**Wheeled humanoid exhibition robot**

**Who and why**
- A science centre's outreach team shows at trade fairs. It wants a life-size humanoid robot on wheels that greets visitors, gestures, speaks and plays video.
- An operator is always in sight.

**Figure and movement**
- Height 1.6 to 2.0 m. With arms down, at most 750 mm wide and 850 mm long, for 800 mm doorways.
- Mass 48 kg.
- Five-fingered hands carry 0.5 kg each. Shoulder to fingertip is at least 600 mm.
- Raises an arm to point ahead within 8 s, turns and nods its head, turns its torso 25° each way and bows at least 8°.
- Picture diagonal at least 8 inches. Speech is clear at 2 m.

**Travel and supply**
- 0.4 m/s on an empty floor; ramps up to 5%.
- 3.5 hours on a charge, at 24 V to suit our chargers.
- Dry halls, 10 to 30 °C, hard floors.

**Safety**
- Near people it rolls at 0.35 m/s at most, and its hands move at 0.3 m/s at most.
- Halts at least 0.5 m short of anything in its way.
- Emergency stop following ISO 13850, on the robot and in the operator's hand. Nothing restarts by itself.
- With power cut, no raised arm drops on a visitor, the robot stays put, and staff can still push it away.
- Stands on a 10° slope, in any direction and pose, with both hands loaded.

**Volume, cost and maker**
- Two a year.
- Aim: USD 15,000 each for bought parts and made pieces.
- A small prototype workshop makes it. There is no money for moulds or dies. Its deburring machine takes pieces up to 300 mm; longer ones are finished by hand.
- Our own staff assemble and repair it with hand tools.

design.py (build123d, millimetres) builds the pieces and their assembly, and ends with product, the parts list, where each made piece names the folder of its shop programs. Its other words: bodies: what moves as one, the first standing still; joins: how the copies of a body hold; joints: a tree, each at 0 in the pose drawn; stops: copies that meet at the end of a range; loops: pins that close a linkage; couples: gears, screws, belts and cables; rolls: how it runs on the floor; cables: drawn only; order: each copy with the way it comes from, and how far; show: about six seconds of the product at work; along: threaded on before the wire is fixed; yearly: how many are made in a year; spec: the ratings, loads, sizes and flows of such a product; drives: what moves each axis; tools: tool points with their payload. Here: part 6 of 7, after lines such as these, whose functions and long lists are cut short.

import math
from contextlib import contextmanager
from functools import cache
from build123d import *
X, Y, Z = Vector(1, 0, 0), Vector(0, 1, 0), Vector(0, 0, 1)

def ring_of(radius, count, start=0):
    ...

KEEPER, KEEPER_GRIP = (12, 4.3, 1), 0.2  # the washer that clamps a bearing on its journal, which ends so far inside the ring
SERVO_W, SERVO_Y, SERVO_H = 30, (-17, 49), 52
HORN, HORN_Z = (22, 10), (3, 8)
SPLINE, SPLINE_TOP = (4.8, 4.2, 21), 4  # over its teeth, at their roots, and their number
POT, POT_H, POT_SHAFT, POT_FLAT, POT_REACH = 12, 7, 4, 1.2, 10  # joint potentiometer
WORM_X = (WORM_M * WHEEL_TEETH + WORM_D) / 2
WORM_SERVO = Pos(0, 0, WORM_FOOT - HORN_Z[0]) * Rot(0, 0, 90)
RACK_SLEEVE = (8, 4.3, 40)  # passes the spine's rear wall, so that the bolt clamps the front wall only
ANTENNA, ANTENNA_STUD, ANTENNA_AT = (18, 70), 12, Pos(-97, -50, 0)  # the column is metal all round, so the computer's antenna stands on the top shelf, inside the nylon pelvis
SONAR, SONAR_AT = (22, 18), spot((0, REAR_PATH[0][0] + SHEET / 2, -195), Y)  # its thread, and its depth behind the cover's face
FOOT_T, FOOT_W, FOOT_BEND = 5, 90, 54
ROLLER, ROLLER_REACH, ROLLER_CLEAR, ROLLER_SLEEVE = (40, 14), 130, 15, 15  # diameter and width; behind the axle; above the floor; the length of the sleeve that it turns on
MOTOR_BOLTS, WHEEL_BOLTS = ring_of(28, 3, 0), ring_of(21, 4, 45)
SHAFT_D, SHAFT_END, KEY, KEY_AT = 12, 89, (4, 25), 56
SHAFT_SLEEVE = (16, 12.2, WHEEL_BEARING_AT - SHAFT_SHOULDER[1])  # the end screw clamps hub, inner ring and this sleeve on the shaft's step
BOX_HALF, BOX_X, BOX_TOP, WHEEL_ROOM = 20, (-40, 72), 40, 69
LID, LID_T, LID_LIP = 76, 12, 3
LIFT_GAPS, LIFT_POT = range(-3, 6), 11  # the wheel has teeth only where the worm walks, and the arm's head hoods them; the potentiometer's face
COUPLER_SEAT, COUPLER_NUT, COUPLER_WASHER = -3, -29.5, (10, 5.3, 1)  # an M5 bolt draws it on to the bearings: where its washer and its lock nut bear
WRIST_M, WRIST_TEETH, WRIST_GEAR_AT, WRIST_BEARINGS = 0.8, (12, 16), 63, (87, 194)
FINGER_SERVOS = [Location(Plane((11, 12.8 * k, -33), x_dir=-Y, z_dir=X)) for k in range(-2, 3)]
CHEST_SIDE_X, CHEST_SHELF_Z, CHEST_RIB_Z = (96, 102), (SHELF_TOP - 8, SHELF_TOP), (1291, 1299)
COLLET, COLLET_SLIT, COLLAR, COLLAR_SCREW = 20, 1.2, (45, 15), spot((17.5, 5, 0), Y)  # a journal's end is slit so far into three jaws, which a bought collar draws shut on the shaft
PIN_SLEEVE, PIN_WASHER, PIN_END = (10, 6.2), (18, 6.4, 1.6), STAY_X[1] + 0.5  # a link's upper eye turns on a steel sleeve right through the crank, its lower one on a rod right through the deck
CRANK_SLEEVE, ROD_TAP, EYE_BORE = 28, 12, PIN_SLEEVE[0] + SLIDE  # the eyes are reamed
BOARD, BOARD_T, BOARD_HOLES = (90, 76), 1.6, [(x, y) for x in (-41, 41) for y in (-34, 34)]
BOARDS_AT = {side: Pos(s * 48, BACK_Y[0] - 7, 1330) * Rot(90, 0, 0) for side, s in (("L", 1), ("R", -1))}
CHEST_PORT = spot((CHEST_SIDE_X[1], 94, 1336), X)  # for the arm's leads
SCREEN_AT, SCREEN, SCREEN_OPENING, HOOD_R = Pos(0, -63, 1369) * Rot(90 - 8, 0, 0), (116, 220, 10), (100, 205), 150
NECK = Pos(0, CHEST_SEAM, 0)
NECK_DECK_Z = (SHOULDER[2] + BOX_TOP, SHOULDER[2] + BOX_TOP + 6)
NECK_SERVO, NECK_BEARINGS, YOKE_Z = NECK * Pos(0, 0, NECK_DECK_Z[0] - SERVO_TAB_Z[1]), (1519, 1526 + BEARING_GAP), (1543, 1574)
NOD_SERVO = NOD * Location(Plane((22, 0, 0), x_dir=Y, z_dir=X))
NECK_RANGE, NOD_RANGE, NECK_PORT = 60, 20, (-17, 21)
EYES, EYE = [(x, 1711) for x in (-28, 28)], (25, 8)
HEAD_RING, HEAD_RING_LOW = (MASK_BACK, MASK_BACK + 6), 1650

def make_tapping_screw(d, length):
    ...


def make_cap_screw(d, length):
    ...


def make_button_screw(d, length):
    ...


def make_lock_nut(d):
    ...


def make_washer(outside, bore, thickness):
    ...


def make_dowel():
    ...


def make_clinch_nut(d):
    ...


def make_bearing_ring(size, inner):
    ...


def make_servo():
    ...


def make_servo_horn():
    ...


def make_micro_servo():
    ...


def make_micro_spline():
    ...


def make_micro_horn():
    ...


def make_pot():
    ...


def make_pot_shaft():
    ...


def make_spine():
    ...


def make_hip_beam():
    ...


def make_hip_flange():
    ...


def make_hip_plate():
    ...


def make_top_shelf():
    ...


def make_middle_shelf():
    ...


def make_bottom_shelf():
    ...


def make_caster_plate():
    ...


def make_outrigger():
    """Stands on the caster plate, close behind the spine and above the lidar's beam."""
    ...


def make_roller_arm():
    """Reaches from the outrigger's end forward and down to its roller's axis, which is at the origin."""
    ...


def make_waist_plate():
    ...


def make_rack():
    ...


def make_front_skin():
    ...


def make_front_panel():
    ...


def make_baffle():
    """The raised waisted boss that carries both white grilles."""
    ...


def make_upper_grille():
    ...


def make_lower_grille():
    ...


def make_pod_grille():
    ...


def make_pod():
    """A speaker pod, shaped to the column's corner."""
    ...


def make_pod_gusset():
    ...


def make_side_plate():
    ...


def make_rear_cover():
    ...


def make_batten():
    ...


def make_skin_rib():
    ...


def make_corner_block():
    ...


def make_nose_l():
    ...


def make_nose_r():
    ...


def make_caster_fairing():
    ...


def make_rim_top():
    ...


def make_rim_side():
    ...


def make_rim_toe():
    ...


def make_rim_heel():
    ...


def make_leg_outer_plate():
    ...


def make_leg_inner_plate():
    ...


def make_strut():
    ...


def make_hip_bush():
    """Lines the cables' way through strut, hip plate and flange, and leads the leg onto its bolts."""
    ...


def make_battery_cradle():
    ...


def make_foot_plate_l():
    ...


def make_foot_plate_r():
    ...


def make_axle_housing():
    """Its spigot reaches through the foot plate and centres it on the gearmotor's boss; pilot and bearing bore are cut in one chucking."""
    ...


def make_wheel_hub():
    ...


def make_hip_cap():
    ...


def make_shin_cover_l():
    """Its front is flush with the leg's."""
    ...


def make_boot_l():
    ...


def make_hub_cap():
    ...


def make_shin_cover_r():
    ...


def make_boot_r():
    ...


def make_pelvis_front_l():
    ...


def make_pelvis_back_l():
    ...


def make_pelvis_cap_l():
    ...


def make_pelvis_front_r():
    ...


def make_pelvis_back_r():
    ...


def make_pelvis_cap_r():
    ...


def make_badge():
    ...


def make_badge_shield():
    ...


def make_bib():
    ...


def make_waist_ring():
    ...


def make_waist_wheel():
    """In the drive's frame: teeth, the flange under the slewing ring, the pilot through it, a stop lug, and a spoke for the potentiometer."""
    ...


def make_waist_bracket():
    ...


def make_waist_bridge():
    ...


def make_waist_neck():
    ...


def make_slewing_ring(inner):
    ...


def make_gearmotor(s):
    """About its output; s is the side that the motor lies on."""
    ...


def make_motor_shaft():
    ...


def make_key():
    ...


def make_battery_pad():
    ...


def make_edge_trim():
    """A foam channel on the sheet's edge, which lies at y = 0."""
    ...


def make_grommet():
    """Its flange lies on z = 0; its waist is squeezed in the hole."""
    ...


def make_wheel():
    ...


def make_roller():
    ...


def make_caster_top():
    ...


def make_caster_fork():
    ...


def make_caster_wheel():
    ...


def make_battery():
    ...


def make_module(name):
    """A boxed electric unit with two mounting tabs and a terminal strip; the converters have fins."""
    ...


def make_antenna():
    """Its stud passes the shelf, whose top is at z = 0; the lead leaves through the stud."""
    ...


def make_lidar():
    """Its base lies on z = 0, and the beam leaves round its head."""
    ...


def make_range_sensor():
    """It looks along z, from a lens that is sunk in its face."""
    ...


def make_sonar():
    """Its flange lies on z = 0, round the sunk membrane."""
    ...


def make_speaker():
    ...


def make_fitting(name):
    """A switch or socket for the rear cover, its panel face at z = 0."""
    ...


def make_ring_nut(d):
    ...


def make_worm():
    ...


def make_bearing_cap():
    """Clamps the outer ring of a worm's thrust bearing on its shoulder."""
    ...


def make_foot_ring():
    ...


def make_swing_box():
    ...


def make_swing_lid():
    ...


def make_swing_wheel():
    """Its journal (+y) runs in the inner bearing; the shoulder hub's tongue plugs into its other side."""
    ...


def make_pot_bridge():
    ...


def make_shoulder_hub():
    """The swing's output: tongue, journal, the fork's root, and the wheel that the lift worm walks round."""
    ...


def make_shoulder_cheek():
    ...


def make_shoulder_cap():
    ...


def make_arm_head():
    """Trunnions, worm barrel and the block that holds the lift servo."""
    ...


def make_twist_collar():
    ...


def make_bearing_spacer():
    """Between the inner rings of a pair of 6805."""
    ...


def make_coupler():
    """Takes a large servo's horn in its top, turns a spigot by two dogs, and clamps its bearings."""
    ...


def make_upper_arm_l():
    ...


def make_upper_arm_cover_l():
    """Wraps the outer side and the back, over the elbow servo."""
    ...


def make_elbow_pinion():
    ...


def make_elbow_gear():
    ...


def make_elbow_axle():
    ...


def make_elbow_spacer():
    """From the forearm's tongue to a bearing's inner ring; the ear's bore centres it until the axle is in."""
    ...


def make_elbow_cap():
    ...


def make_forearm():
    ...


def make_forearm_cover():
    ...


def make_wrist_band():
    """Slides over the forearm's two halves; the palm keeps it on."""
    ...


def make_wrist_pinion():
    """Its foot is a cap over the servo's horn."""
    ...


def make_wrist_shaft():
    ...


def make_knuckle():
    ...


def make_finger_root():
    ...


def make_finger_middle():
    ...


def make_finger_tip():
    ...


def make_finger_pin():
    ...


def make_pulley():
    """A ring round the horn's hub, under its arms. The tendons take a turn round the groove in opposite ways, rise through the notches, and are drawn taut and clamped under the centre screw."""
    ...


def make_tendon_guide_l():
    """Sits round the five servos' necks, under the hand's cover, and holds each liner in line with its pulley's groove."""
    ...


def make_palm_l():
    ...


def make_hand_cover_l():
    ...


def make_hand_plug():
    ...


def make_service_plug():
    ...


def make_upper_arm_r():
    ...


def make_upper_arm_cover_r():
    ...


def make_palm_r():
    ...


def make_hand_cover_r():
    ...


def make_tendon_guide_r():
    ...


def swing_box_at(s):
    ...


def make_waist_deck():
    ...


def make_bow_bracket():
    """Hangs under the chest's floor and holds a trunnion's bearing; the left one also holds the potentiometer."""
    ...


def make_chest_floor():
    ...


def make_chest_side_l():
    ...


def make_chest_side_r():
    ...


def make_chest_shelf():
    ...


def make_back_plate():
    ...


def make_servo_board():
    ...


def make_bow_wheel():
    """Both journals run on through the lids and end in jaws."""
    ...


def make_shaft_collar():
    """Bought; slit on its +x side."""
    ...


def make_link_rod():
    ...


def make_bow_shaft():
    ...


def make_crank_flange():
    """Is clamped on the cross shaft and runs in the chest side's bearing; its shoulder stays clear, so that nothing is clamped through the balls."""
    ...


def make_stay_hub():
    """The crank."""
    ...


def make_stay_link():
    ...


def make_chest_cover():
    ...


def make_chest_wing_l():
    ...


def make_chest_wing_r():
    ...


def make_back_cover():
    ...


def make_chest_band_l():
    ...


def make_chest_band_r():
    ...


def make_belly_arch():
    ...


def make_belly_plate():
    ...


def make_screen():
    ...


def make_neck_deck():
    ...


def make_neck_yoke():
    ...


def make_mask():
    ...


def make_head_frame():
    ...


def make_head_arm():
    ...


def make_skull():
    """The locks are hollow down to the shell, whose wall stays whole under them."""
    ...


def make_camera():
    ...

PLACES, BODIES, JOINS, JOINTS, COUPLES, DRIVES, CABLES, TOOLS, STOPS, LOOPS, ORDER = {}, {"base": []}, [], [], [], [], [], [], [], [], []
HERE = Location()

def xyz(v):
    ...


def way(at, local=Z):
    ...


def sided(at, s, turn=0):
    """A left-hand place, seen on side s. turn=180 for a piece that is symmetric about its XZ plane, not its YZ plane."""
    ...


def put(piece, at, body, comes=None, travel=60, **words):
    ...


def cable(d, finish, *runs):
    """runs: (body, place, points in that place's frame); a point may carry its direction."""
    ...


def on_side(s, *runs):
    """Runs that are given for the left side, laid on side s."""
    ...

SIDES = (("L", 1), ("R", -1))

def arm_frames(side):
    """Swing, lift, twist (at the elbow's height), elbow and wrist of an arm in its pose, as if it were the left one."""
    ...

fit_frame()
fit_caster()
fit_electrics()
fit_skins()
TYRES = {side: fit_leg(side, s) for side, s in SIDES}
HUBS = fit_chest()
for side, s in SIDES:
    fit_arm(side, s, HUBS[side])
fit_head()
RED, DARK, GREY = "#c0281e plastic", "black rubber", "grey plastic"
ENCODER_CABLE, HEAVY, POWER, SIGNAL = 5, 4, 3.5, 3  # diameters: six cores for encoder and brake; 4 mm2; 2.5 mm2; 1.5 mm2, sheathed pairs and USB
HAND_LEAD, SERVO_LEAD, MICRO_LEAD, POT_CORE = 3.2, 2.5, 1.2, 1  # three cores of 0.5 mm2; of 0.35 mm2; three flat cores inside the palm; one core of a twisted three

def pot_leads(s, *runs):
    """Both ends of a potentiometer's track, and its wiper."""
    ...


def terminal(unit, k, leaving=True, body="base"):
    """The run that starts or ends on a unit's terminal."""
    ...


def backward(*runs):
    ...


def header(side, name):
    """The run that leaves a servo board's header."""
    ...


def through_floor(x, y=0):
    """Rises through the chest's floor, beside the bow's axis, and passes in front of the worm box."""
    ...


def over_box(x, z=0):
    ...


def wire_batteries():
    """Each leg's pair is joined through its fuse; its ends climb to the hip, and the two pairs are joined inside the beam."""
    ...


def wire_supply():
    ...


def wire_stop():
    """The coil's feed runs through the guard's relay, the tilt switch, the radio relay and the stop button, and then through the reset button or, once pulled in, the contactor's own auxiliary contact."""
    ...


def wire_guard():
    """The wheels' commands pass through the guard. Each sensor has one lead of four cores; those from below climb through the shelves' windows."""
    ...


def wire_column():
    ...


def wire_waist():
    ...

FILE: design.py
def wire_chest():
    from_hub = lambda k, lane: (terminal("USB hub", k, True, "chest"), ("chest", HERE, [(-72, 22 + 4 * lane, 1150), (-52, 14 + 4 * lane, 1160), (-38 + 2 * lane, -8, 1170)]), through_floor(4 * (lane % 3) - 29, 5 * (lane // 3) - 2))
    cable(POWER, GREY, *from_hub(2, 0), ("chest", SCREEN_AT, [(-10, -84, -34), ((0, -70, -SCREEN[2]), Z)]))
    for side, s in SIDES:
        cable(SIGNAL, GREY, *from_hub(3, 1 + (s > 0)), over_box(4 * s - 24), ("chest", BOARDS_AT[side], [(0, 30, 50), (0, 58, 26), (0, 49, 12), ((0, BOARD[1] / 2 - 4, BOARD_T), Vector(0, -2, -1))]))
        box, servo = swing_box_at(1), swing_box_at(1) * Pos(WORM_X, 0, 0) * WORM_SERVO
        cable(SERVO_LEAD, DARK, header(side, "swing"), *on_side(s, ("chest", servo, [(40, 20, -56), ((SERVO_W / 2, 20, -44), -X)])))
        pot_leads(s, *on_side(s, header(side, "swing pot")), *backward(("chest", box, [((0, BOX_HALF + LID_T + 1.5 + POT_H, 0), Y), (0, 52, -14), (4, 50, -60), (14, 50, -110)])))
    cable(SERVO_LEAD, DARK, header("R", "turn"), ("chest", NECK_SERVO, [(0, 30, -110), ((0, 36, -SERVO_H), Z)]))
    (x, y), (low, high) = NECK_PORT, YOKE_Z
    up_neck = lambda u, v: (("chest", NECK, [(-30 + u, y + v, 1400), (-33 + u, y + v, NECK_DECK_Z[1])]), ("neck", NECK, [(x + u, y + v, low), (x + u, y + v, high)]))
    cable(SERVO_LEAD, DARK, header("R", "tilt"), *up_neck(-2.5, -1.5), ("neck", NOD_SERVO, [(12, -36, -42), ((0, SERVO_Y[0], -44), Y)]))
    for k, (eye, z) in enumerate(EYES):
        cable(SERVO_LEAD, GREY, *from_hub(3, 3 + k), over_box(-36 + 4 * k, 6), *up_neck(2.5 * k, 2.5 - 4 * k), ("neck", NECK, [(x + 4 * k, 30, 1610)]),
              ("head", HERE, [(x + 6 * k, 86, z), (eye / 2, 72, z + 14), ((eye, HEAD_RING[0] + 9, z), -Y)]))


def wire_arm(side, s):
    swing, lift, twist, elbow, wrist = arm_frames(side)
    shoulder, head, upper, fore, hand = (f"{name} {side}" for name in ("shoulder", "arm head", "upper arm", "forearm", "hand"))

    def to_shoulder(k):
        """Out of the chest's side and in a loop to a tie on the rear cheek; the loop is long enough for the whole swing."""
        (u, v), (_, y, z) = ring_of(4, 7)[k], CHEST_PORT.position
        loop = [(78, y - 12 + u, z + v), ((CHEST_SIDE_X[0], y + u, z + v), X), (126, y + 8 + u, z + 2 + v), (152 - v, y + 44 + u, z + 34), (142 - v, y + 54 + u, z + 96)]
        return ("chest", HERE, loop), (shoulder, swing, [(-50, 56 + u, v), (-24, 53 + u, 6 + v)])

    def arm_lead(d, finish, name, k, *runs):
        """From a header past both shoulder axes; it crosses the lift on its axis, where its length does not change."""
        u, v = ring_of(4, 7)[k]
        cable(d, finish, header(side, name), *on_side(s, *to_shoulder(k), (head, lift, [(v, 54 + u, v - 6), (v - 6, 50 + u, -38)]), *runs))

    behind = lambda k: (head, lift, [(-18 + 3.5 * k, 40, -66)])
    down_arm = lambda k: (behind(k), (head, lift, [(-14 + 3.5 * k, 32, -120), (-20 + 3.5 * k, 30, -170)]), (upper, twist, [(-54 + 3.5 * k, 52, 114), (-30 + 3.5 * k, 48, 66)]))
    into_forearm = lambda x: ((upper, twist, [(x, 50, 10)]), (fore, elbow, [(x, 40, -16), (x, 24, -38)]))
    arm_lead(SERVO_LEAD, DARK, "lift", 5, behind(0), (head, lift, [(-22, 12, -82), ((-6.5, 0, -82), X)]))
    arm_lead(SERVO_LEAD, DARK, "twist", 6, behind(1), (head, lift, [(-30, 16, -100), ((-15, 0, -108), X)]))
    arm_lead(SERVO_LEAD, DARK, "elbow", 0, *down_arm(2), (upper, twist, [(8, 46, 50), ((16, 29.7, 46), -Y)]))
    arm_lead(SERVO_LEAD, DARK, "wrist", 1, *down_arm(3), *into_forearm(-1.6), (fore, elbow, [((-2, 5.8, 24 - WRIST_GEAR_AT), -Y)]))
    to_plug = hand, wrist, [(-1, 48, 2), (-1, 36, -13), ((-1, 23, -13), -Y)]
    arm_lead(HAND_LEAD, RED, "hand", 3, *down_arm(4), *into_forearm(1.4), (fore, elbow, [(0, 16, -50), (0, 16, -92), (0, 12, -140), (0, 16, -150), (0, 36, -160)]), to_plug)
    pot_leads(s, *on_side(s, header(side, "lift pot")), *to_shoulder(4), (head, lift, [(-6, 50, 1), (0, 42, 0), ((0, LIFT_POT + POT_H, 0), -Y)]))
    for at in FINGER_SERVOS:
        y = at.position.Y
        across = [(-10.5, 13, -21), (-11, y + 4, -22)] if y < 9 else [(-10, (y + 17) / 2, -22)]
        cable(MICRO_LEAD, DARK, *on_side(s, (hand, wrist, [((0, 17, -18), -Z), (-5, 17, -20.3), *across, ((-11, y, -27), -Z)])))
    if s < 0:
        plug_at = sided(lift * Pos(144, 16, -120), s, 180)
        put("Service plug", plug_at, head, -way(plug_at), 30)
        arm_lead(HAND_LEAD, RED, "service", 2, (head, lift, [(24, 42, -56), (66, 36, -28), (106, 20, -28), (136, 16, -62), ((144, 16, -120), -Z)]))


wire_batteries()
wire_supply()
wire_stop()
wire_guard()
wire_column()
wire_waist()
wire_chest()
for side, s in SIDES:
    wire_arm(side, s)


def tapped(d, pitch, mouth, end):
    return {"male": False, "d": d, "pitch": pitch, "from": xyz(mouth), "to": xyz(end)}


def panel_thread(d):
    return {"male": True, "d": d, "pitch": 1, "from": [0, 0, 0], "to": [0, 0, -12]}


WHITE, BLACK, BLUE = "white plastic", "black plastic", "#1f7fd6 plastic"
BUS = "metal gears, serial bus, torque and speed limits, reports position, current and temperature"
LARGE_SERVO = f"large servo 66 x 30 x 58, 6 V, 8 A and 8 N m at stall, 2.4 N m continuous, 240 degrees a second, {BUS}"
MICRO_SERVO = f"micro servo 23 x 12 x 32, 6 V 1.2 A, 0.44 N m at stall, 0.15 N m continuous, 300 degrees, {BUS}"
WORM_SERVO_UNIT = f"large servo 66 x 30 x 58, 6 V, 8 A and 4.4 N m at stall, 1.32 N m continuous, 72 rpm, multi-turn, {BUS}"
JOINT_POT = "potentiometer 5 k, 12 mm, D shaft"
LEFT_MOTOR, RIGHT_MOTOR = (f"geared DC motor 24 V 60 W 4 A, worm 40:1, 75 rpm, 5 N m, with encoder and spring brake 24 V 6 W (8 N m at the shaft), hand lever that uncouples the shaft from gear and brake, stepped keyed shaft 12 x 92, {hand}-hand" for hand in ("left", "right"))
THIN_BEARING = "thin-section ball bearing 6705, 25 x 32 x 4"
CASTER, SLEWING_RING = "swivel castor 50 mm, 60 kg, top plate 60 x 60", "ball slewing ring 110 x 54 x 13"

if __name__ == "__main__":
    assembly = Compound(children=[
        *[at * make_spine() for at in PLACES["Spine"]],  # Spine
        *[at * make_hip_beam() for at in PLACES["Hip beam"]],  # Hip beam
        *[at * make_hip_flange() for at in PLACES["Hip flange"]],  # Hip flange
        *[at * make_top_shelf() for at in PLACES["Top shelf"]],  # Top shelf
        *[at * make_clinch_nut(3) for at in PLACES["Clinch nut M3"]],  # Clinch nut M3
        *[at * make_middle_shelf() for at in PLACES["Middle shelf"]],  # Middle shelf
        *[at * make_bottom_shelf() for at in PLACES["Bottom shelf"]],  # Bottom shelf
        *[at * make_caster_plate() for at in PLACES["Caster plate"]],  # Caster plate
        *[at * make_outrigger() for at in PLACES["Outrigger"]],  # Outrigger
        *[at * make_roller_arm() for at in PLACES["Roller arm"]],  # Roller arm
        *[at * make_waist_plate() for at in PLACES["Waist plate"]],  # Waist plate
        *[at * make_caster_top() for at in PLACES["Caster top"]],  # Caster top
        *[at * make_caster_fork() for at in PLACES["Caster fork"]],  # Caster fork
        *[at * make_caster_wheel() for at in PLACES["Caster wheel"]],  # Caster wheel
        *[at * make_lidar() for at in PLACES["Lidar"]],  # Lidar
        *[at * make_button_screw(6, 10) for at in PLACES["Screw M6x10"]],  # Screw M6x10
        *[at * make_skin_rib() for at in PLACES["Skin rib"]],  # Skin rib
        *[at * make_tapping_screw(2.9, 9.5) for at in PLACES["Screw 2.9x9.5"]],  # Screw 2.9x9.5
        *[at * make_antenna() for at in PLACES["Antenna"]],  # Antenna
        *[at * make_ring_nut(ANTENNA_STUD) for at in PLACES["Ring nut 12"]],  # Ring nut 12
        *[at * make_slewing_ring(0) for at in PLACES["Slewing ring outer"]],  # Slewing ring outer
        *[at * make_slewing_ring(1) for at in PLACES["Slewing ring inner"]],  # Slewing ring inner
        *[at * make_cap_screw(4, 16) for at in PLACES["Bolt M4x16"]],  # Bolt M4x16
        *[at * make_dowel() for at in PLACES["Dowel 5x20"]],  # Dowel 5x20
        *[at * make_waist_wheel() for at in PLACES["Waist wheel"]],  # Waist wheel
        *[at * make_waist_neck() for at in PLACES["Waist neck"]],  # Waist neck
        *[at * make_tapping_screw(3.5, 30) for at in PLACES["Screw 3.5x30"]],  # Screw 3.5x30
        *[at * make_waist_bracket() for at in PLACES["Waist bracket"]],  # Waist bracket
        *[at * make_washer(9, 4.3, 0.8) for at in PLACES["Washer M4"]],  # Washer M4
        *[at * make_cap_screw(4, 55) for at in PLACES["Bolt M4x55"]],  # Bolt M4x55
        *[at * make_bearing_ring("688", False) for at in PLACES["Bearing 688 outer"]],  # Bearing 688 outer
        *[at * make_bearing_ring("688", True) for at in PLACES["Bearing 688 inner"]],  # Bearing 688 inner
        *[at * make_tapping_screw(3.5, 16) for at in PLACES["Screw 3.5x16"]],  # Screw 3.5x16
        *[at * make_worm() for at in PLACES["Worm"]],  # Worm
        *[at * make_bearing_ring("6705", False) for at in PLACES["Bearing 6705 outer"]],  # Bearing 6705 outer
        *[at * make_bearing_ring("6705", True) for at in PLACES["Bearing 6705 inner"]],  # Bearing 6705 inner
        *[at * make_bearing_ring("6000", False) for at in PLACES["Bearing 6000 outer"]],  # Bearing 6000 outer
        *[at * make_bearing_ring("6000", True) for at in PLACES["Bearing 6000 inner"]],  # Bearing 6000 inner
        *[at * make_washer(*KEEPER) for at in PLACES["Keeper"]],  # Keeper
        *[at * make_tapping_screw(4.2, 16) for at in PLACES["Screw 4.2x16"]],  # Screw 4.2x16
        *[at * make_bearing_cap() for at in PLACES["Bearing cap"]],  # Bearing cap
        *[at * make_foot_ring() for at in PLACES["Foot ring"]],  # Foot ring
        *[at * make_tapping_screw(3.5, 13) for at in PLACES["Screw 3.5x13"]],  # Screw 3.5x13
        *[at * make_servo() for at in PLACES["Worm servo"]],  # Worm servo
        *[at * make_servo_horn() for at in PLACES["Worm servo horn"]],  # Worm servo horn
        *[at * make_tapping_screw(2.9, 13) for at in PLACES["Screw 2.9x13"]],  # Screw 2.9x13
        *[at * make_waist_bridge() for at in PLACES["Waist bridge"]],  # Waist bridge
        *[at * make_pot() for at in PLACES["Potentiometer"]],  # Potentiometer
        *[at * make_pot_shaft() for at in PLACES["Pot shaft"]],  # Pot shaft
        *[at * make_pelvis_front_l() for at in PLACES["Pelvis front L"]],  # Pelvis front L
        *[at * make_pelvis_front_r() for at in PLACES["Pelvis front R"]],  # Pelvis front R
        *[at * make_badge() for at in PLACES["Badge"]],  # Badge
        *[at * make_badge_shield() for at in PLACES["Badge shield"]],  # Badge shield
        *[at * make_pelvis_back_l() for at in PLACES["Pelvis back L"]],  # Pelvis back L
        *[at * make_pelvis_back_r() for at in PLACES["Pelvis back R"]],  # Pelvis back R
        *[at * make_tapping_screw(3.5, 9.5) for at in PLACES["Screw 3.5x9.5"]],  # Screw 3.5x9.5
        *[at * make_pelvis_cap_l() for at in PLACES["Pelvis cap L"]],  # Pelvis cap L
        *[at * make_pelvis_cap_r() for at in PLACES["Pelvis cap R"]],  # Pelvis cap R
        *[at * make_bib() for at in PLACES["Bib"]],  # Bib
        *[at * make_waist_ring() for at in PLACES["Waist ring"]],  # Waist ring
        *[at * make_grommet() for at in PLACES["Grommet"]],  # Grommet
        *[at * make_rack() for at in PLACES["Rack"]],  # Rack
        *[at * make_module("Servo converter") for at in PLACES["Servo converter"]],  # Servo converter
        *[at * make_button_screw(3, 8) for at in PLACES["Screw M3x8"]],  # Screw M3x8
        *[at * make_module("Logic converter") for at in PLACES["Logic converter"]],  # Logic converter
        *[at * make_module("Contactor") for at in PLACES["Contactor"]],  # Contactor
        *[at * make_module("Stop receiver") for at in PLACES["Stop receiver"]],  # Stop receiver
        *[at * make_module("Amplifier") for at in PLACES["Amplifier"]],  # Amplifier
        *[at * make_module("Tilt switch") for at in PLACES["Tilt switch"]],  # Tilt switch
        *[at * make_module("Guard controller") for at in PLACES["Guard controller"]],  # Guard controller
        *[at * make_module("Motor driver") for at in PLACES["Motor driver"]],  # Motor driver
        *[at * make_cap_screw(4, 50) for at in PLACES["Bolt M4x50"]],  # Bolt M4x50
        *[at * make_washer(*RACK_SLEEVE) for at in PLACES["Spacer sleeve"]],  # Spacer sleeve
        *[at * make_lock_nut(4) for at in PLACES["Lock nut M4"]],  # Lock nut M4
        *[at * make_module("Computer") for at in PLACES["Computer"]],  # Computer
        *[at * make_module("Fuse block") for at in PLACES["Fuse block"]],  # Fuse block
        *[at * make_module("Charge fuse") for at in PLACES["Charge fuse"]],  # Charge fuse
        *[at * make_side_plate() for at in PLACES["Side plate"]],  # Side plate
        *[at * make_button_screw(3, 6) for at in PLACES["Screw M3x6"]],  # Screw M3x6
        *[at * make_batten() for at in PLACES["Batten"]],  # Batten
        *[at * make_corner_block() for at in PLACES["Corner block"]],  # Corner block
        *[at * make_nose_l() for at in PLACES["Nose L"]],  # Nose L
        *[at * make_nose_r() for at in PLACES["Nose R"]],  # Nose R
        *[at * make_caster_fairing() for at in PLACES["Caster fairing"]],  # Caster fairing
        *[at * make_range_sensor() for at in PLACES["Range sensor"]],  # Range sensor
        *[at * make_rear_cover() for at in PLACES["Rear cover"]],  # Rear cover
        *[at * make_fitting("Stop button") for at in PLACES["Stop button"]],  # Stop button
        *[at * make_ring_nut(22) for at in PLACES["Ring nut 22"]],  # Ring nut 22
        *[at * make_fitting("Reset button") for at in PLACES["Reset button"]],  # Reset button
        *[at * make_fitting("Isolator") for at in PLACES["Isolator"]],  # Isolator
        *[at * make_fitting("Charge socket") for at in PLACES["Charge socket"]],  # Charge socket
        *[at * make_ring_nut(16) for at in PLACES["Ring nut 16"]],  # Ring nut 16
        *[at * make_sonar() for at in PLACES["Sonar"]],  # Sonar
        *[at * make_front_skin() for at in PLACES["Front skin"]],  # Front skin
        *[at * make_front_panel() for at in PLACES["Front panel"]],  # Front panel
        *[at * make_button_screw(3, 10) for at in PLACES["Screw M3x10"]],  # Screw M3x10
        *[at * make_lock_nut(3) for at in PLACES["Lock nut M3"]],  # Lock nut M3
        *[at * make_baffle() for at in PLACES["Baffle"]],  # Baffle
        *[at * make_speaker() for at in PLACES["Speaker"]],  # Speaker
        *[at * make_upper_grille() for at in PLACES["Upper grille"]],  # Upper grille
        *[at * make_tapping_screw(2.2, 9.5) for at in PLACES["Screw 2.2x9.5"]],  # Screw 2.2x9.5
        *[at * make_lower_grille() for at in PLACES["Lower grille"]],  # Lower grille
        *[at * make_tapping_screw(2.2, 6.5) for at in PLACES["Screw 2.2x6.5"]],  # Screw 2.2x6.5
        *[at * make_pod() for at in PLACES["Pod"]],  # Pod
        *[at * make_pod_grille() for at in PLACES["Pod grille"]],  # Pod grille
        *[at * make_pod_gusset() for at in PLACES["Pod gusset"]],  # Pod gusset
        *[at * make_strut() for at in PLACES["Strut"]],  # Strut
        *[at * make_hip_plate() for at in PLACES["Hip plate"]],  # Hip plate
        *[at * make_foot_plate_l() for at in PLACES["Foot plate L"]],  # Foot plate L
        *[at * make_foot_plate_r() for at in PLACES["Foot plate R"]],  # Foot plate R
        *[at * make_battery_cradle() for at in PLACES["Battery cradle"]],  # Battery cradle
        *[at * make_battery_pad() for at in PLACES["Battery pad"]],  # Battery pad
        *[at * make_hip_bush() for at in PLACES["Hip bush"]],  # Hip bush
        *[at * make_roller() for at in PLACES["Anti-tip roller"]],  # Anti-tip roller
        *[at * make_leg_inner_plate() for at in PLACES["Leg inner plate"]],  # Leg inner plate
        *[at * make_gearmotor(1) for at in PLACES["Gearmotor L"]],  # Gearmotor L
        *[at * make_motor_shaft() for at in PLACES["Motor shaft L"]],  # Motor shaft L
        *[at * make_axle_housing() for at in PLACES["Axle housing"]],  # Axle housing
        *[at * make_cap_screw(6, 20) for at in PLACES["Bolt M6x20"]],  # Bolt M6x20
        *[at * make_washer(*SHAFT_SLEEVE) for at in PLACES["Shaft sleeve"]],  # Shaft sleeve
        *[at * make_bearing_ring("6001", False) for at in PLACES["Bearing 6001 outer"]],  # Bearing 6001 outer
        *[at * make_bearing_ring("6001", True) for at in PLACES["Bearing 6001 inner"]],  # Bearing 6001 inner
        *[at * make_key() for at in PLACES["Key"]],  # Key
        *[at * make_wheel_hub() for at in PLACES["Wheel hub"]],  # Wheel hub
        *[at * make_washer(20, 5.3, 1.5) for at in PLACES["End washer"]],  # End washer
        *[at * make_button_screw(5, 12) for at in PLACES["Screw M5x12"]],  # Screw M5x12
        *[at * make_leg_outer_plate() for at in PLACES["Leg outer plate"]],  # Leg outer plate
        *[at * make_clinch_nut(5) for at in PLACES["Clinch nut M5"]],  # Clinch nut M5

        *[at * make_edge_trim() for at in PLACES["Edge trim"]],  # Edge trim
        *[at * make_rim_top() for at in PLACES["Rim top"]],  # Rim top
        *[at * make_rim_side() for at in PLACES["Rim side"]],  # Rim side
        *[at * make_rim_toe() for at in PLACES["Rim toe"]],  # Rim toe
        *[at * make_rim_heel() for at in PLACES["Rim heel"]],  # Rim heel
        *[at * make_wheel() for at in PLACES["Wheel"]],  # Wheel
        *[at * make_cap_screw(5, 16) for at in PLACES["Bolt M5x16"]],  # Bolt M5x16
        *[at * make_cap_screw(8, 16) for at in PLACES["Bolt M8x16"]],  # Bolt M8x16
        *[at * make_battery() for at in PLACES["Battery"]],  # Battery
        *[at * make_module("Main fuse") for at in PLACES["Main fuse"]],  # Main fuse
        *[at * make_shin_cover_l() for at in PLACES["Shin cover L"]],  # Shin cover L
        *[at * make_boot_l() for at in PLACES["Boot L"]],  # Boot L
        *[at * make_hub_cap() for at in PLACES["Hub cap"]],  # Hub cap
        *[at * make_hip_cap() for at in PLACES["Hip cap"]],  # Hip cap
        *[at * make_gearmotor(-1) for at in PLACES["Gearmotor R"]],  # Gearmotor R
        *[at * make_motor_shaft() for at in PLACES["Motor shaft R"]],  # Motor shaft R
        *[at * make_shin_cover_r() for at in PLACES["Shin cover R"]],  # Shin cover R
        *[at * make_boot_r() for at in PLACES["Boot R"]],  # Boot R
        *[at * make_waist_deck() for at in PLACES["Waist deck"]],  # Waist deck
        *[at * make_link_rod() for at in PLACES["Link rod"]],  # Link rod
        *[at * make_lock_nut(6) for at in PLACES["Lock nut M6"]],  # Lock nut M6
        *[at * make_bow_bracket() for at in PLACES["Bow bracket"]],  # Bow bracket
        *[at * make_chest_floor() for at in PLACES["Chest floor"]],  # Chest floor
        *[at * make_module("USB hub") for at in PLACES["USB hub"]],  # USB hub
        *[at * make_chest_side_l() for at in PLACES["Chest side L"]],  # Chest side L
        *[at * make_chest_side_r() for at in PLACES["Chest side R"]],  # Chest side R
        *[at * make_tapping_screw(3.5, 19) for at in PLACES["Screw 3.5x19"]],  # Screw 3.5x19
        *[at * make_bow_wheel() for at in PLACES["Bow wheel"]],  # Bow wheel
        *[at * make_bow_shaft() for at in PLACES["Bow shaft"]],  # Bow shaft
        *[at * make_shaft_collar() for at in PLACES["Shaft collar"]],  # Shaft collar
        *[at * make_crank_flange() for at in PLACES["Crank flange"]],  # Crank flange
        *[at * make_stay_hub() for at in PLACES["Stay hub"]],  # Stay hub
        *[at * make_tapping_screw(3.5, 25) for at in PLACES["Screw 3.5x25"]],  # Screw 3.5x25
        *[at * make_stay_link() for at in PLACES["Stay link"]],  # Stay link
        *[at * make_washer(*PIN_SLEEVE, ROLLER_SLEEVE) for at in PLACES["Pin sleeve 15"]],  # Pin sleeve 15
        *[at * make_washer(*PIN_SLEEVE, CRANK_SLEEVE) for at in PLACES["Pin sleeve 28"]],  # Pin sleeve 28
        *[at * make_washer(*PIN_WASHER) for at in PLACES["Washer M6"]],  # Washer M6
        *[at * make_cap_screw(6, 30) for at in PLACES["Bolt M6x30"]],  # Bolt M6x30
        *[at * make_cap_screw(6, 16) for at in PLACES["Bolt M6x16"]],  # Bolt M6x16
        *[at * make_button_screw(6, 40) for at in PLACES["Screw M6x40"]],  # Screw M6x40
        *[at * make_chest_shelf() for at in PLACES["Chest shelf"]],  # Chest shelf
        *[at * make_back_plate() for at in PLACES["Back plate"]],  # Back plate
        *[at * make_servo_board() for at in PLACES["Servo board"]],  # Servo board
        *[at * make_swing_box() for at in PLACES["Swing box"]],  # Swing box
        *[at * make_swing_wheel() for at in PLACES["Swing wheel"]],  # Swing wheel
        *[at * make_swing_lid() for at in PLACES["Swing lid"]],  # Swing lid
        *[at * make_bearing_ring("6805", False) for at in PLACES["Bearing 6805 outer"]],  # Bearing 6805 outer
        *[at * make_bearing_ring("6805", True) for at in PLACES["Bearing 6805 inner"]],  # Bearing 6805 inner
        *[at * make_tapping_screw(2.9, 19) for at in PLACES["Screw 2.9x19"]],  # Screw 2.9x19
        *[at * make_shoulder_hub() for at in PLACES["Shoulder hub"]],  # Shoulder hub
        *[at * make_pot_bridge() for at in PLACES["Pot bridge"]],  # Pot bridge
        *[at * make_tapping_screw(2.9, 25) for at in PLACES["Screw 2.9x25"]],  # Screw 2.9x25
        *[at * make_neck_deck() for at in PLACES["Neck deck"]],  # Neck deck
        *[at * make_bearing_spacer() for at in PLACES["Bearing spacer"]],  # Bearing spacer
        *[at * make_neck_yoke() for at in PLACES["Neck yoke"]],  # Neck yoke
        *[at * make_coupler() for at in PLACES["Coupler"]],  # Coupler
        *[at * make_washer(*COUPLER_WASHER) for at in PLACES["Washer M5"]],  # Washer M5
        *[at * make_cap_screw(5, 35) for at in PLACES["Bolt M5x35"]],  # Bolt M5x35
        *[at * make_lock_nut(5) for at in PLACES["Lock nut M5"]],  # Lock nut M5
        *[at * make_servo() for at in PLACES["Large servo"]],  # Large servo
        *[at * make_servo_horn() for at in PLACES["Servo horn"]],  # Servo horn
        *[at * make_chest_cover() for at in PLACES["Chest cover"]],  # Chest cover
        *[at * make_screen() for at in PLACES["Screen"]],  # Screen
        *[at * make_chest_wing_l() for at in PLACES["Chest wing L"]],  # Chest wing L
        *[at * make_chest_wing_r() for at in PLACES["Chest wing R"]],  # Chest wing R
        *[at * make_chest_band_l() for at in PLACES["Chest band L"]],  # Chest band L
        *[at * make_chest_band_r() for at in PLACES["Chest band R"]],  # Chest band R
        *[at * make_belly_arch() for at in PLACES["Belly arch"]],  # Belly arch
        *[at * make_belly_plate() for at in PLACES["Belly plate"]],  # Belly plate
        *[at * make_back_cover() for at in PLACES["Back cover"]],  # Back cover
        *[at * make_tapping_screw(2.9, 16) for at in PLACES["Screw 2.9x16"]],  # Screw 2.9x16
        *[at * make_arm_head() for at in PLACES["Arm head"]],  # Arm head
        *[at * make_shoulder_cheek() for at in PLACES["Shoulder cheek"]],  # Shoulder cheek
        *[at * make_shoulder_cap() for at in PLACES["Shoulder cap"]],  # Shoulder cap
        *[at * make_twist_collar() for at in PLACES["Twist collar"]],  # Twist collar
        *[at * make_upper_arm_l() for at in PLACES["Upper arm L"]],  # Upper arm L
        *[at * make_elbow_pinion() for at in PLACES["Elbow pinion"]],  # Elbow pinion
        *[at * make_elbow_spacer() for at in PLACES["Elbow spacer"]],  # Elbow spacer
        *[at * make_bearing_ring("6801", False) for at in PLACES["Bearing 6801 outer"]],  # Bearing 6801 outer
        *[at * make_bearing_ring("6801", True) for at in PLACES["Bearing 6801 inner"]],  # Bearing 6801 inner
        *[at * make_upper_arm_cover_l() for at in PLACES["Upper arm cover L"]],  # Upper arm cover L
        *[at * make_forearm() for at in PLACES["Forearm"]],  # Forearm
        *[at * make_micro_servo() for at in PLACES["Micro servo"]],  # Micro servo
        *[at * make_micro_spline() for at in PLACES["Micro spline"]],  # Micro spline
        *[at * make_micro_horn() for at in PLACES["Micro horn"]],  # Micro horn
        *[at * make_wrist_pinion() for at in PLACES["Wrist pinion"]],  # Wrist pinion
        *[at * make_button_screw(2, 5) for at in PLACES["Screw M2x5"]],  # Screw M2x5
        *[at * make_button_screw(2, 8) for at in PLACES["Screw M2x8"]],  # Screw M2x8
        *[at * make_wrist_shaft() for at in PLACES["Wrist shaft"]],  # Wrist shaft
        *[at * make_forearm_cover() for at in PLACES["Forearm cover"]],  # Forearm cover
        *[at * make_wrist_band() for at in PLACES["Wrist band"]],  # Wrist band
        *[at * make_palm_l() for at in PLACES["Palm L"]],  # Palm L
        *[at * make_tendon_guide_l() for at in PLACES["Tendon guide L"]],  # Tendon guide L
        *[at * make_pulley() for at in PLACES["Pulley"]],  # Pulley
        *[at * make_knuckle() for at in PLACES["Knuckle"]],  # Knuckle
        *[at * make_finger_middle() for at in PLACES["Finger middle"]],  # Finger middle
        *[at * make_finger_pin() for at in PLACES["Finger pin"]],  # Finger pin
        *[at * make_finger_tip() for at in PLACES["Finger tip"]],  # Finger tip
        *[at * make_finger_root() for at in PLACES["Finger root"]],  # Finger root
        *[at * make_hand_plug() for at in PLACES["Hand plug"]],  # Hand plug
        *[at * make_hand_cover_l() for at in PLACES["Hand cover L"]],  # Hand cover L
        *[at * make_elbow_axle() for at in PLACES["Elbow axle"]],  # Elbow axle
        *[at * make_elbow_gear() for at in PLACES["Elbow gear"]],  # Elbow gear
        *[at * make_elbow_cap() for at in PLACES["Elbow cap"]],  # Elbow cap
        *[at * make_button_screw(4, 10) for at in PLACES["Screw M4x10"]],  # Screw M4x10
        *[at * make_upper_arm_r() for at in PLACES["Upper arm R"]],  # Upper arm R
        *[at * make_upper_arm_cover_r() for at in PLACES["Upper arm cover R"]],  # Upper arm cover R
        *[at * make_palm_r() for at in PLACES["Palm R"]],  # Palm R
        *[at * make_tendon_guide_r() for at in PLACES["Tendon guide R"]],  # Tendon guide R
        *[at * make_hand_cover_r() for at in PLACES["Hand cover R"]],  # Hand cover R
        *[at * make_head_arm() for at in PLACES["Head arm"]],  # Head arm
        *[at * make_head_frame() for at in PLACES["Head frame"]],  # Head frame
        *[at * make_camera() for at in PLACES["Camera"]],  # Camera
        *[at * make_mask() for at in PLACES["Mask"]],  # Mask
        *[at * make_skull() for at in PLACES["Skull"]],  # Skull
        *[at * make_service_plug() for at in PLACES["Service plug"]],  # Service plug
    ])

product = {
    "name": "Wheeled humanoid exhibition robot",
    "yearly": 2,
    "pieces": {
        "Spine": {"folder": "spine", "material": "mild steel S235", "finish": "black paint"},
        "Hip beam": {"folder": "hip_beam", "material": "mild steel S235", "finish": "black paint"},
        "Hip flange": {"folder": "hip_flange", "material": "mild steel S235", "finish": "black paint"},
        "Top shelf": {"folder": "top_shelf", "material": "mild steel S235", "finish": "black paint"},
        "Clinch nut M3": {"bought": "CLINCH M3"},
        "Middle shelf": {"folder": "middle_shelf", "material": "mild steel S235", "finish": "black paint"},
        "Bottom shelf": {"folder": "bottom_shelf", "material": "mild steel S235", "finish": "black paint"},
        "Caster plate": {"folder": "caster_plate", "material": "mild steel S235", "finish": "black paint"},
        "Outrigger": {"folder": "outrigger", "material": "mild steel S235", "finish": "black paint"},
        "Roller arm": {"folder": "roller_arm", "material": "mild steel S235", "finish": "black paint"},
        "Waist plate": {"folder": "waist_plate", "material": "mild steel S235", "finish": "black paint"},
        "Caster top": {"bought": CASTER, "finish": "zinc steel", "material": "mild steel S235", "grams": 90},
        "Caster fork": {"bought": CASTER, "finish": "zinc steel", "material": "mild steel S235", "grams": 70},
        "Caster wheel": {"bought": CASTER, "finish": "black rubber", "material": "PA6", "grams": 45},
        "Lidar": {"bought": "2D lidar 5 V 1 W, 360 degrees, 0.02 to 12 m, 10 scans a second, laser class 1, serial, keyed four-pole socket", "finish": BLACK, "material": "PC", "grams": 47},
        "Screw M6x10": {"bought": "ISO7380 M6x10"},
        "Skin rib": {"folder": "skin_rib", "material": "PETG", "finish": WHITE},
        "Screw 2.9x9.5": {"bought": "TAPPING 2.9x9.5"},
        "Antenna": {"bought": "Wi-Fi antenna 2.4 and 5 GHz, stud M12 x 1, with 0.3 m of coaxial lead and an RP-SMA plug", "finish": BLACK, "material": "ABS", "grams": 25, "threads": [panel_thread(ANTENNA_STUD)]},
        "Ring nut 12": {"bought": "panel nut M12 x 1", "finish": BLACK, "material": "PA6", "grams": 2, "threads": [tapped(ANTENNA_STUD, 1, (0, 0, 4), (0, 0, 0))]},
        "Slewing ring outer": {"bought": SLEWING_RING, "finish": "aluminium", "material": "aluminium 6061-T6", "grams": 150},
        "Slewing ring inner": {"bought": SLEWING_RING, "finish": "aluminium", "material": "aluminium 6061-T6", "grams": 120},
        "Bolt M4x16": {"bought": "ISO4762 M4x16"},
        "Dowel 5x20": {"bought": "ISO2338 5x20"},
        "Waist wheel": {"folder": "waist_wheel", "material": "PA12", "finish": WHITE},
        "Waist neck": {"folder": "waist_neck", "material": "PA12", "finish": WHITE},
        "Screw 3.5x30": {"bought": "TAPPING 3.5x30"},
        "Waist bracket": {"folder": "waist_bracket", "material": "PA12", "finish": WHITE},
        "Washer M4": {"bought": "ISO7089 M4"},
        "Bolt M4x55": {"bought": "ISO4762 M4x55"},
        "Bearing 688 outer": {"bought": "BEARING 688"},
        "Bearing 688 inner": {"bought": "BEARING 688"},
        "Screw 3.5x16": {"bought": "TAPPING 3.5x16"},
        "Worm": {"folder": "worm", "material": "steel C45", "finish": "blackened steel"},
        "Bearing 6705 outer": {"bought": THIN_BEARING, "finish": "steel", "material": "bearing steel 100Cr6", "grams": 4},
        "Bearing 6705 inner": {"bought": THIN_BEARING, "finish": "steel", "material": "bearing steel 100Cr6", "grams": 3},
        "Bearing 6000 outer": {"bought": "BEARING 6000"},
        "Bearing 6000 inner": {"bought": "BEARING 6000"},
        "Keeper": {"bought": "large washer ISO 7093, 4.3 x 12 x 1", "finish": "zinc steel", "material": "mild steel S235", "grams": 0.8},
        "Screw 4.2x16": {"bought": "TAPPING 4.2x16"},
        "Bearing cap": {"folder": "bearing_cap", "material": "aluminium 5052-H32", "finish": "white paint"},
        "Foot ring": {"folder": "foot_ring", "material": "PA12", "finish": WHITE},
        "Screw 3.5x13": {"bought": "TAPPING 3.5x13"},
        "Worm servo": {"bought": WORM_SERVO_UNIT, "finish": BLACK, "material": "PA6", "grams": 156},
        "Worm servo horn": {"bought": WORM_SERVO_UNIT, "finish": BLACK, "material": "aluminium 6061-T6", "grams": 6, "threads": [tapped(3, 0.5, (0, 0, HORN_Z[1]), (0, 0, HORN_Z[1] - 9))]},
        "Screw 2.9x13": {"bought": "TAPPING 2.9x13"},
        "Waist bridge": {"folder": "waist_bridge", "material": "PA12", "finish": WHITE},
        "Potentiometer": {"bought": JOINT_POT, "finish": "#2a7a4a plastic", "material": "PA6", "grams": 3},
        "Pot shaft": {"bought": JOINT_POT, "finish": "brass", "material": "brass C360", "grams": 1},
        "Pelvis front L": {"folder": "pelvis_front_l", "material": "PA12", "finish": WHITE},
        "Pelvis front R": {"folder": "pelvis_front_r", "material": "PA12", "finish": WHITE},
        "Badge": {"folder": "badge", "material": "PA12", "finish": BLACK},
        "Badge shield": {"folder": "badge_shield", "material": "PA12", "finish": WHITE},
        "Pelvis back L": {"folder": "pelvis_back_l", "material": "PA12", "finish": WHITE},
        "Pelvis back R": {"folder": "pelvis_back_r", "material": "PA12", "finish": WHITE},
        "Screw 3.5x9.5": {"bought": "TAPPING 3.5x9.5"},
        "Pelvis cap L": {"folder": "pelvis_cap_l", "material": "PA12", "finish": WHITE},
        "Pelvis cap R": {"folder": "pelvis_cap_r", "material": "PA12", "finish": WHITE},
        "Bib": {"folder": "bib", "material": "PA12", "finish": BLACK},
        "Waist ring": {"folder": "waist_ring", "material": "PA12", "finish": BLACK},
        "Grommet": {"bought": "rubber grommet, 14 bore, for an 18 hole in 2 mm sheet", "finish": "black rubber", "material": "rubber", "grams": 1},
        "Rack": {"folder": "rack", "material": "aluminium 5052-H32", "finish": "aluminium"},
        "Servo converter": {"bought": "DC-DC converter 24 V to 6 V 25 A, fused", "finish": "aluminium", "material": "aluminium A380", "grams": 290},
        "Screw M3x8": {"bought": "ISO7380 M3x8"},
        "Logic converter": {"bought": "DC-DC converter 24 V to 12 V 6 A, fused", "finish": "aluminium", "material": "aluminium A380", "grams": 120},
        "Contactor": {"bought": "contactor 24 V coil, 50 A, with coil diode and 1 NO auxiliary contact", "finish": BLACK, "material": "PA6", "grams": 180},
        "Stop receiver": {"bought": "radio stop set: receiver 24 V with relay 5 A that opens when the signal fails, and hand-held transmitter with latching stop button", "finish": "grey plastic", "material": "ABS", "grams": 40},
        "Amplifier": {"bought": "audio amplifier 12 V 2 x 10 W", "finish": BLACK, "material": "ABS", "grams": 45},
        "Tilt switch": {"bought": "two-axis tilt switch 24 V, zeroed in place, relay 5 A, opens at 5 degrees", "finish": BLACK, "material": "ABS", "grams": 35},
        "Guard controller": {"bought": "programmable controller 24 V 1 W with watchdog, relay 5 A (1 NO), five serial ports with 5 V 1 A for sensors, USB", "finish": "grey plastic", "material": "ABS", "grams": 45},
        "Motor driver": {"bought": "dual motor driver 24 V 2 x 12 A, current limit set to 10 A, encoder inputs, brake outputs, serial port with time-out", "finish": "#20409a plastic", "material": "aluminium 6061-T6", "grams": 110},
        "Bolt M4x50": {"bought": "ISO4762 M4x50"},
        "Spacer sleeve": {"bought": "spacer sleeve 8 x 4.3 x 40", "finish": "zinc steel", "material": "mild steel S235", "grams": 11},
        "Lock nut M4": {"bought": "ISO10511 M4"},
        "Computer": {"bought": "fanless mini computer 12 V 20 W, with Wi-Fi", "finish": "dark grey paint", "material": "aluminium 6061-T6", "grams": 600},
        "Fuse block": {"bought": "blade fuse block with negative bus, 32 V 60 A, fuses of 25, 7.5 and 3 A", "finish": BLACK, "material": "PA6", "grams": 110},
        "Charge fuse": {"bought": "blade fuse holder with 7.5 A fuse", "finish": BLACK, "material": "PA6", "grams": 30},
        "Side plate": {"folder": "side_plate", "material": "aluminium 5052-H32", "finish": "white paint"},
        "Screw M3x6": {"bought": "ISO7380 M3x6"},
        "Batten": {"folder": "batten", "material": "PETG", "finish": WHITE},
        "Corner block": {"folder": "corner_block", "material": "PETG", "finish": WHITE},
        "Nose L": {"folder": "nose_l", "material": "PA12", "finish": WHITE},
        "Nose R": {"folder": "nose_r", "material": "PA12", "finish": WHITE},
        "Caster fairing": {"folder": "caster_fairing", "material": "PA12", "finish": WHITE},
        "Range sensor": {"bought": "time-of-flight range sensor 5 V 0.4 W, 8 x 8 zones in 45 x 45 degrees, 0.02 to 4 m, 15 frames a second, laser class 1, serial, keyed four-pole socket", "finish": BLACK, "material": "ABS", "grams": 4},
        "Rear cover": {"folder": "rear_cover", "material": "aluminium 5052-H32", "finish": "white paint"},
        "Stop button": {"bought": "emergency stop button 22 mm, latching, 1 NC, 24 V 3 A", "finish": "#c0281e plastic", "material": "PA6", "grams": 50, "threads": [panel_thread(22)]},
        "Ring nut 22": {"bought": "panel nut M22 x 1", "finish": BLACK, "material": "PA6", "grams": 3, "threads": [tapped(22, 1, (0, 0, 4), (0, 0, 0))]},
        "Reset button": {"bought": "push button 22 mm, flush, 1 NO, 24 V 3 A", "finish": BLUE, "material": "PA6", "grams": 35, "threads": [panel_thread(22)]},
        "Isolator": {"bought": "battery isolator switch 22 mm, 48 V 50 A", "finish": "#c0281e plastic", "material": "PA6", "grams": 70, "threads": [panel_thread(22)]},
        "Charge socket": {"bought": "keyed charging socket GX16, 2 shrouded female poles, 29 V 7 A", "finish": "chrome", "material": "zinc", "grams": 20, "threads": [panel_thread(16)]},
        "Ring nut 16": {"bought": "panel nut M16 x 1", "finish": BLACK, "material": "PA6", "grams": 3, "threads": [tapped(16, 1, (0, 0, 4), (0, 0, 0))]},
        "Sonar": {"bought": "ultrasonic range sensor M22 x 1, 5 V 0.1 W, cone of 60 degrees, 0.03 to 4 m, serial, keyed four-pole socket", "finish": BLACK, "material": "ABS", "grams": 15, "threads": [panel_thread(SONAR[0])]},
        "Front skin": {"folder": "front_skin", "material": "aluminium 5052-H32", "finish": "white paint"},
        "Front panel": {"folder": "front_panel", "material": "ABS", "finish": BLACK},
        "Screw M3x10": {"bought": "ISO7380 M3x10"},
        "Lock nut M3": {"bought": "ISO10511 M3"},
        "Baffle": {"folder": "baffle", "material": "PA12", "finish": BLACK},
        "Speaker": {"bought": "loudspeaker 57 mm, 8 ohm 5 W", "finish": BLACK, "material": "mild steel S235", "grams": 70},
        "Upper grille": {"folder": "upper_grille", "material": "PA12", "finish": WHITE},
        "Screw 2.2x9.5": {"bought": "TAPPING 2.2x9.5"},
        "Lower grille": {"folder": "lower_grille", "material": "PA12", "finish": WHITE},
        "Screw 2.2x6.5": {"bought": "TAPPING 2.2x6.5"},
        "Pod": {"folder": "pod", "material": "PA12", "finish": BLACK},
        "Pod grille": {"folder": "pod_grille", "material": "PA12", "finish": BLACK},
        "Pod gusset": {"folder": "pod_gusset", "material": "PETG", "finish": WHITE},
        "Strut": {"folder": "strut", "material": "mild steel S235", "finish": "black paint"},
        "Hip plate": {"folder": "hip_plate", "material": "mild steel S235", "finish": "black paint"},
        "Foot plate L": {"folder": "foot_plate_l", "material": "mild steel S235", "finish": "black paint"},
        "Foot plate R": {"folder": "foot_plate_r", "material": "mild steel S235", "finish": "black paint"},
        "Battery cradle": {"folder": "battery_cradle", "material": "mild steel S235", "finish": "black paint"},
        "Battery pad": {"bought": "self-adhesive foam pad 80 x 30 x 3", "finish": "black rubber", "material": "foam", "grams": 1},
        "Hip bush": {"folder": "hip_bush", "material": "PA12", "finish": BLACK},
        "Anti-tip roller": {"bought": "nylon roller 40 x 14, plain bore 10, 75 kg", "finish": BLACK, "material": "PA6", "grams": 18},
        "Leg inner plate": {"folder": "leg_inner_plate", "material": "aluminium 5052-H32", "finish": "white paint"},
        "Gearmotor L": {"bought": LEFT_MOTOR, "finish": "black paint", "material": "aluminium A380", "grams": 2150, "threads": [tapped(6, 1, (x, y, -FOOT_T), (x, y, -22)) for x, y in MOTOR_BOLTS]},
        "Motor shaft L": {"bought": LEFT_MOTOR, "finish": "steel", "material": "steel C45", "grams": 120, "threads": [tapped(5, 0.8, (0, 0, SHAFT_END), (0, 0, SHAFT_END - 14))]},
        "Axle housing": {"folder": "axle_housing", "material": "aluminium 6061-T6", "finish": "aluminium"},
        "Bolt M6x20": {"bought": "ISO4762 M6x20"},
        "Shaft sleeve": {"bought": "spacer sleeve 16 x 12.2 x 35, faces ground", "finish": "steel", "material": "mild steel S235", "grams": 23},
        "Bearing 6001 outer": {"bought": "BEARING 6001"},
        "Bearing 6001 inner": {"bought": "BEARING 6001"},
        "Key": {"bought": "parallel key DIN 6885 B 4 x 4 x 25", "finish": "steel", "material": "steel C45", "grams": 3},
        "Wheel hub": {"folder": "wheel_hub", "material": "steel C45", "finish": "blackened steel"},
        "End washer": {"bought": "mudguard washer M5 x 20 x 1.5", "finish": "zinc steel", "material": "mild steel S235", "grams": 3},
        "Screw M5x12": {"bought": "ISO7380 M5x12"},
        "Leg outer plate": {"folder": "leg_outer_plate", "material": "aluminium 5052-H32", "finish": "white paint"},
        "Clinch nut M5": {"bought": "CLINCH M5"},
        "Edge trim": {"bought": "self-adhesive foam edge trim for 2 mm sheet, 96 long", "finish": "black rubber", "material": "foam", "grams": 1},
        "Rim top": {"folder": "rim_top", "material": "PA12", "finish": WHITE},
        "Rim side": {"folder": "rim_side", "material": "PA12", "finish": WHITE},
        "Rim toe": {"folder": "rim_toe", "material": "PA12", "finish": WHITE},
        "Rim heel": {"folder": "rim_heel", "material": "PA12", "finish": WHITE},
        "Wheel": {"bought": "rubber-tyred drive wheel 125 x 32, bore 24, 80 kg", "finish": "black rubber", "material": "PA6", "grams": 380},
        "Bolt M5x16": {"bought": "ISO4762 M5x16"},
        "Bolt M8x16": {"bought": "ISO4762 M8x16"},
        "Battery": {"bought": "sealed lead-acid battery 6 V 12 Ah, 151 x 50 x 94", "finish": "dark grey plastic", "material": "ABS", "grams": 2000},
        "Main fuse": {"bought": "blade fuse holder with 30 A fuse", "finish": BLACK, "material": "PA6", "grams": 30},
        "Shin cover L": {"folder": "shin_cover_l", "material": "PETG", "finish": WHITE},
        "Boot L": {"folder": "boot_l", "material": "PA12", "finish": WHITE},
        "Hub cap": {"folder": "hub_cap", "material": "PA12", "finish": BLACK},
        "Hip cap": {"folder": "hip_cap", "material": "PA12", "finish": BLUE},
        "Gearmotor R": {"bought": RIGHT_MOTOR, "finish": "black paint", "material": "aluminium A380", "grams": 2150, "threads": [tapped(6, 1, (x, y, -FOOT_T), (x, y, -22)) for x, y in MOTOR_BOLTS]},
        "Motor shaft R": {"bought": RIGHT_MOTOR, "finish": "steel", "material": "steel C45", "grams": 120, "threads": [tapped(5, 0.8, (0, 0, SHAFT_END), (0, 0, SHAFT_END - 14))]},
        "Shin cover R": {"folder": "shin_cover_r", "material": "PETG", "finish": WHITE},
        "Boot R": {"folder": "boot_r", "material": "PA12", "finish": WHITE},
        "Waist deck": {"folder": "waist_deck", "material": "PA12", "finish": WHITE},
        "Link rod": {"folder": "link_rod", "material": "stainless steel 303", "finish": "steel"},
        "Lock nut M6": {"bought": "ISO7040 M6"},
        "Bow bracket": {"folder": "bow_bracket", "material": "PA12", "finish": BLACK},
        "Chest floor": {"folder": "chest_floor", "material": "PETG", "finish": WHITE},
        "USB hub": {"bought": "powered USB hub 12 V, 7 ports", "finish": BLACK, "material": "ABS", "grams": 50},
        "Chest side L": {"folder": "chest_side_l", "material": "PA12", "finish": WHITE},
        "Chest side R": {"folder": "chest_side_r", "material": "PA12", "finish": WHITE},
        "Screw 3.5x19": {"bought": "TAPPING 3.5x19"},
        "Bow wheel": {"folder": "bow_wheel", "material": "PA12", "finish": WHITE},
        "Bow shaft": {"folder": "bow_shaft", "material": "aluminium 6061-T6", "finish": "aluminium"},
        "Shaft collar": {"bought": "slit clamp collar 25 x 45 x 15 for an M6 screw", "finish": "aluminium", "material": "aluminium 6061-T6", "grams": 40,
                         "threads": [tapped(6, 1, (COLLAR_SCREW.position.X, -0.8, 0), (COLLAR_SCREW.position.X, -14, 0))]},
        "Crank flange": {"folder": "crank_flange", "material": "PA12", "finish": WHITE},
        "Stay hub": {"folder": "stay_hub", "material": "PA12", "finish": WHITE},
        "Screw 3.5x25": {"bought": "TAPPING 3.5x25"},
        "Stay link": {"folder": "stay_link", "material": "PA12", "finish": WHITE},
        "Pin sleeve 15": {"bought": "spacer sleeve 10 x 6.2 x 15", "finish": "zinc steel", "material": "mild steel S235", "grams": 6},
        "Pin sleeve 28": {"bought": "spacer sleeve 10 h9 x 6.2 x 28", "finish": "zinc steel", "material": "mild steel S235", "grams": 11},
        "Washer M6": {"bought": "large washer ISO 7093, 6.4 x 18 x 1.6", "finish": "zinc steel", "material": "mild steel S235", "grams": 3},
        "Bolt M6x30": {"bought": "ISO4762 M6x30"},
        "Bolt M6x16": {"bought": "ISO4762 M6x16"},
        "Screw M6x40": {"bought": "ISO7380 M6x40"},
        "Chest shelf": {"folder": "chest_shelf", "material": "PETG", "finish": WHITE},
        "Back plate": {"folder": "back_plate", "material": "PETG", "finish": WHITE},
        "Servo board": {"folder": "servo_board", "material": "FR4", "finish": "green"},
        "Swing box": {"folder": "swing_box", "material": "PA12", "finish": WHITE},
        "Swing wheel": {"folder": "swing_wheel", "material": "PA12", "finish": WHITE},
        "Swing lid": {"folder": "swing_lid", "material": "PA12", "finish": WHITE},
        "Bearing 6805 outer": {"bought": "BEARING 6805"},
        "Bearing 6805 inner": {"bought": "BEARING 6805"},
        "Screw 2.9x19": {"bought": "TAPPING 2.9x19"},
        "Shoulder hub": {"folder": "shoulder_hub", "material": "PA12", "finish": WHITE},
        "Pot bridge": {"folder": "pot_bridge", "material": "PA12", "finish": WHITE},
        "Screw 2.9x25": {"bought": "TAPPING 2.9x25"},
        "Neck deck": {"folder": "neck_deck", "material": "PA12", "finish": WHITE},
        "Bearing spacer": {"folder": "bearing_spacer", "material": "PA12", "finish": WHITE},
        "Neck yoke": {"folder": "neck_yoke", "material": "PA12", "finish": BLACK},
        "Coupler": {"folder": "coupler", "material": "PA12", "finish": WHITE},
        "Washer M5": {"bought": "ISO7089 M5"},
        "Bolt M5x35": {"bought": "ISO4762 M5x35"},
        "Lock nut M5": {"bought": "ISO7040 M5"},
        "Large servo": {"bought": LARGE_SERVO, "finish": BLACK, "material": "PA6", "grams": 156},
        "Servo horn": {"bought": LARGE_SERVO, "finish": BLACK, "material": "aluminium 6061-T6", "grams": 6, "threads": [tapped(3, 0.5, (0, 0, HORN_Z[1]), (0, 0, HORN_Z[1] - 9))]},
        "Chest cover": {"folder": "chest_cover", "material": "PA12", "finish": WHITE},
        "Screen": {"bought": "9 inch display 12 V 6 W, USB video, glass front", "finish": "#2b2b30 plastic", "material": "glass", "grams": 380},
        "Chest wing L": {"folder": "chest_wing_l", "material": "PA12", "finish": WHITE},
        "Chest wing R": {"folder": "chest_wing_r", "material": "PA12", "finish": WHITE},
        "Chest band L": {"folder": "chest_band_l", "material": "PA12", "finish": BLACK},
        "Chest band R": {"folder": "chest_band_r", "material": "PA12", "finish": BLACK},
        "Belly arch": {"folder": "belly_arch", "material": "PA12", "finish": BLACK},
        "Belly plate": {"folder": "belly_plate", "material": "PA12", "finish": WHITE},
        "Back cover": {"folder": "back_cover", "material": "PA12", "finish": WHITE},
        "Screw 2.9x16": {"bought": "TAPPING 2.9x16"},
        "Arm head": {"folder": "arm_head", "material": "PA12", "finish": WHITE},
        "Shoulder cheek": {"folder": "shoulder_cheek", "material": "PA12", "finish": WHITE},
        "Shoulder cap": {"folder": "shoulder_cap", "material": "PA12", "finish": BLUE},
        "Twist collar": {"folder": "twist_collar", "material": "PA12", "finish": BLACK},
        "Upper arm L": {"folder": "upper_arm_l", "material": "PA12", "finish": WHITE},
        "Elbow pinion": {"folder": "elbow_pinion", "material": "PA12", "finish": WHITE},
        "Elbow spacer": {"folder": "elbow_spacer", "material": "PA12", "finish": WHITE},
        "Bearing 6801 outer": {"bought": "BEARING 6801"},
        "Bearing 6801 inner": {"bought": "BEARING 6801"},
        "Upper arm cover L": {"folder": "upper_arm_cover_l", "material": "PA12", "finish": WHITE},
        "Forearm": {"folder": "forearm", "material": "PA12", "finish": WHITE},
        "Micro servo": {"bought": MICRO_SERVO, "finish": BLACK, "material": "PA6", "grams": 20},
        "Micro spline": {"bought": MICRO_SERVO, "finish": "brass", "material": "brass C360", "grams": 1, "threads": [tapped(2, 0.4, (0, 0, SPLINE_TOP), (0, 0, -2))]},
        "Micro horn": {"bought": "two-arm horn of the micro servo, 21 teeth on 4.8, arms snipped to 11 over all", "finish": BLACK, "material": "PA6-GF30", "grams": 0.3},
        "Wrist pinion": {"folder": "wrist_pinion", "material": "PA12", "finish": WHITE},
        "Screw M2x5": {"bought": "ISO7045 M2x5"},
        "Screw M2x8": {"bought": "ISO7045 M2x8"},
        "Wrist shaft": {"folder": "wrist_shaft", "material": "PA12", "finish": WHITE},
        "Forearm cover": {"folder": "forearm_cover", "material": "PA12", "finish": WHITE},
        "Wrist band": {"folder": "wrist_band", "material": "PA12", "finish": BLACK},
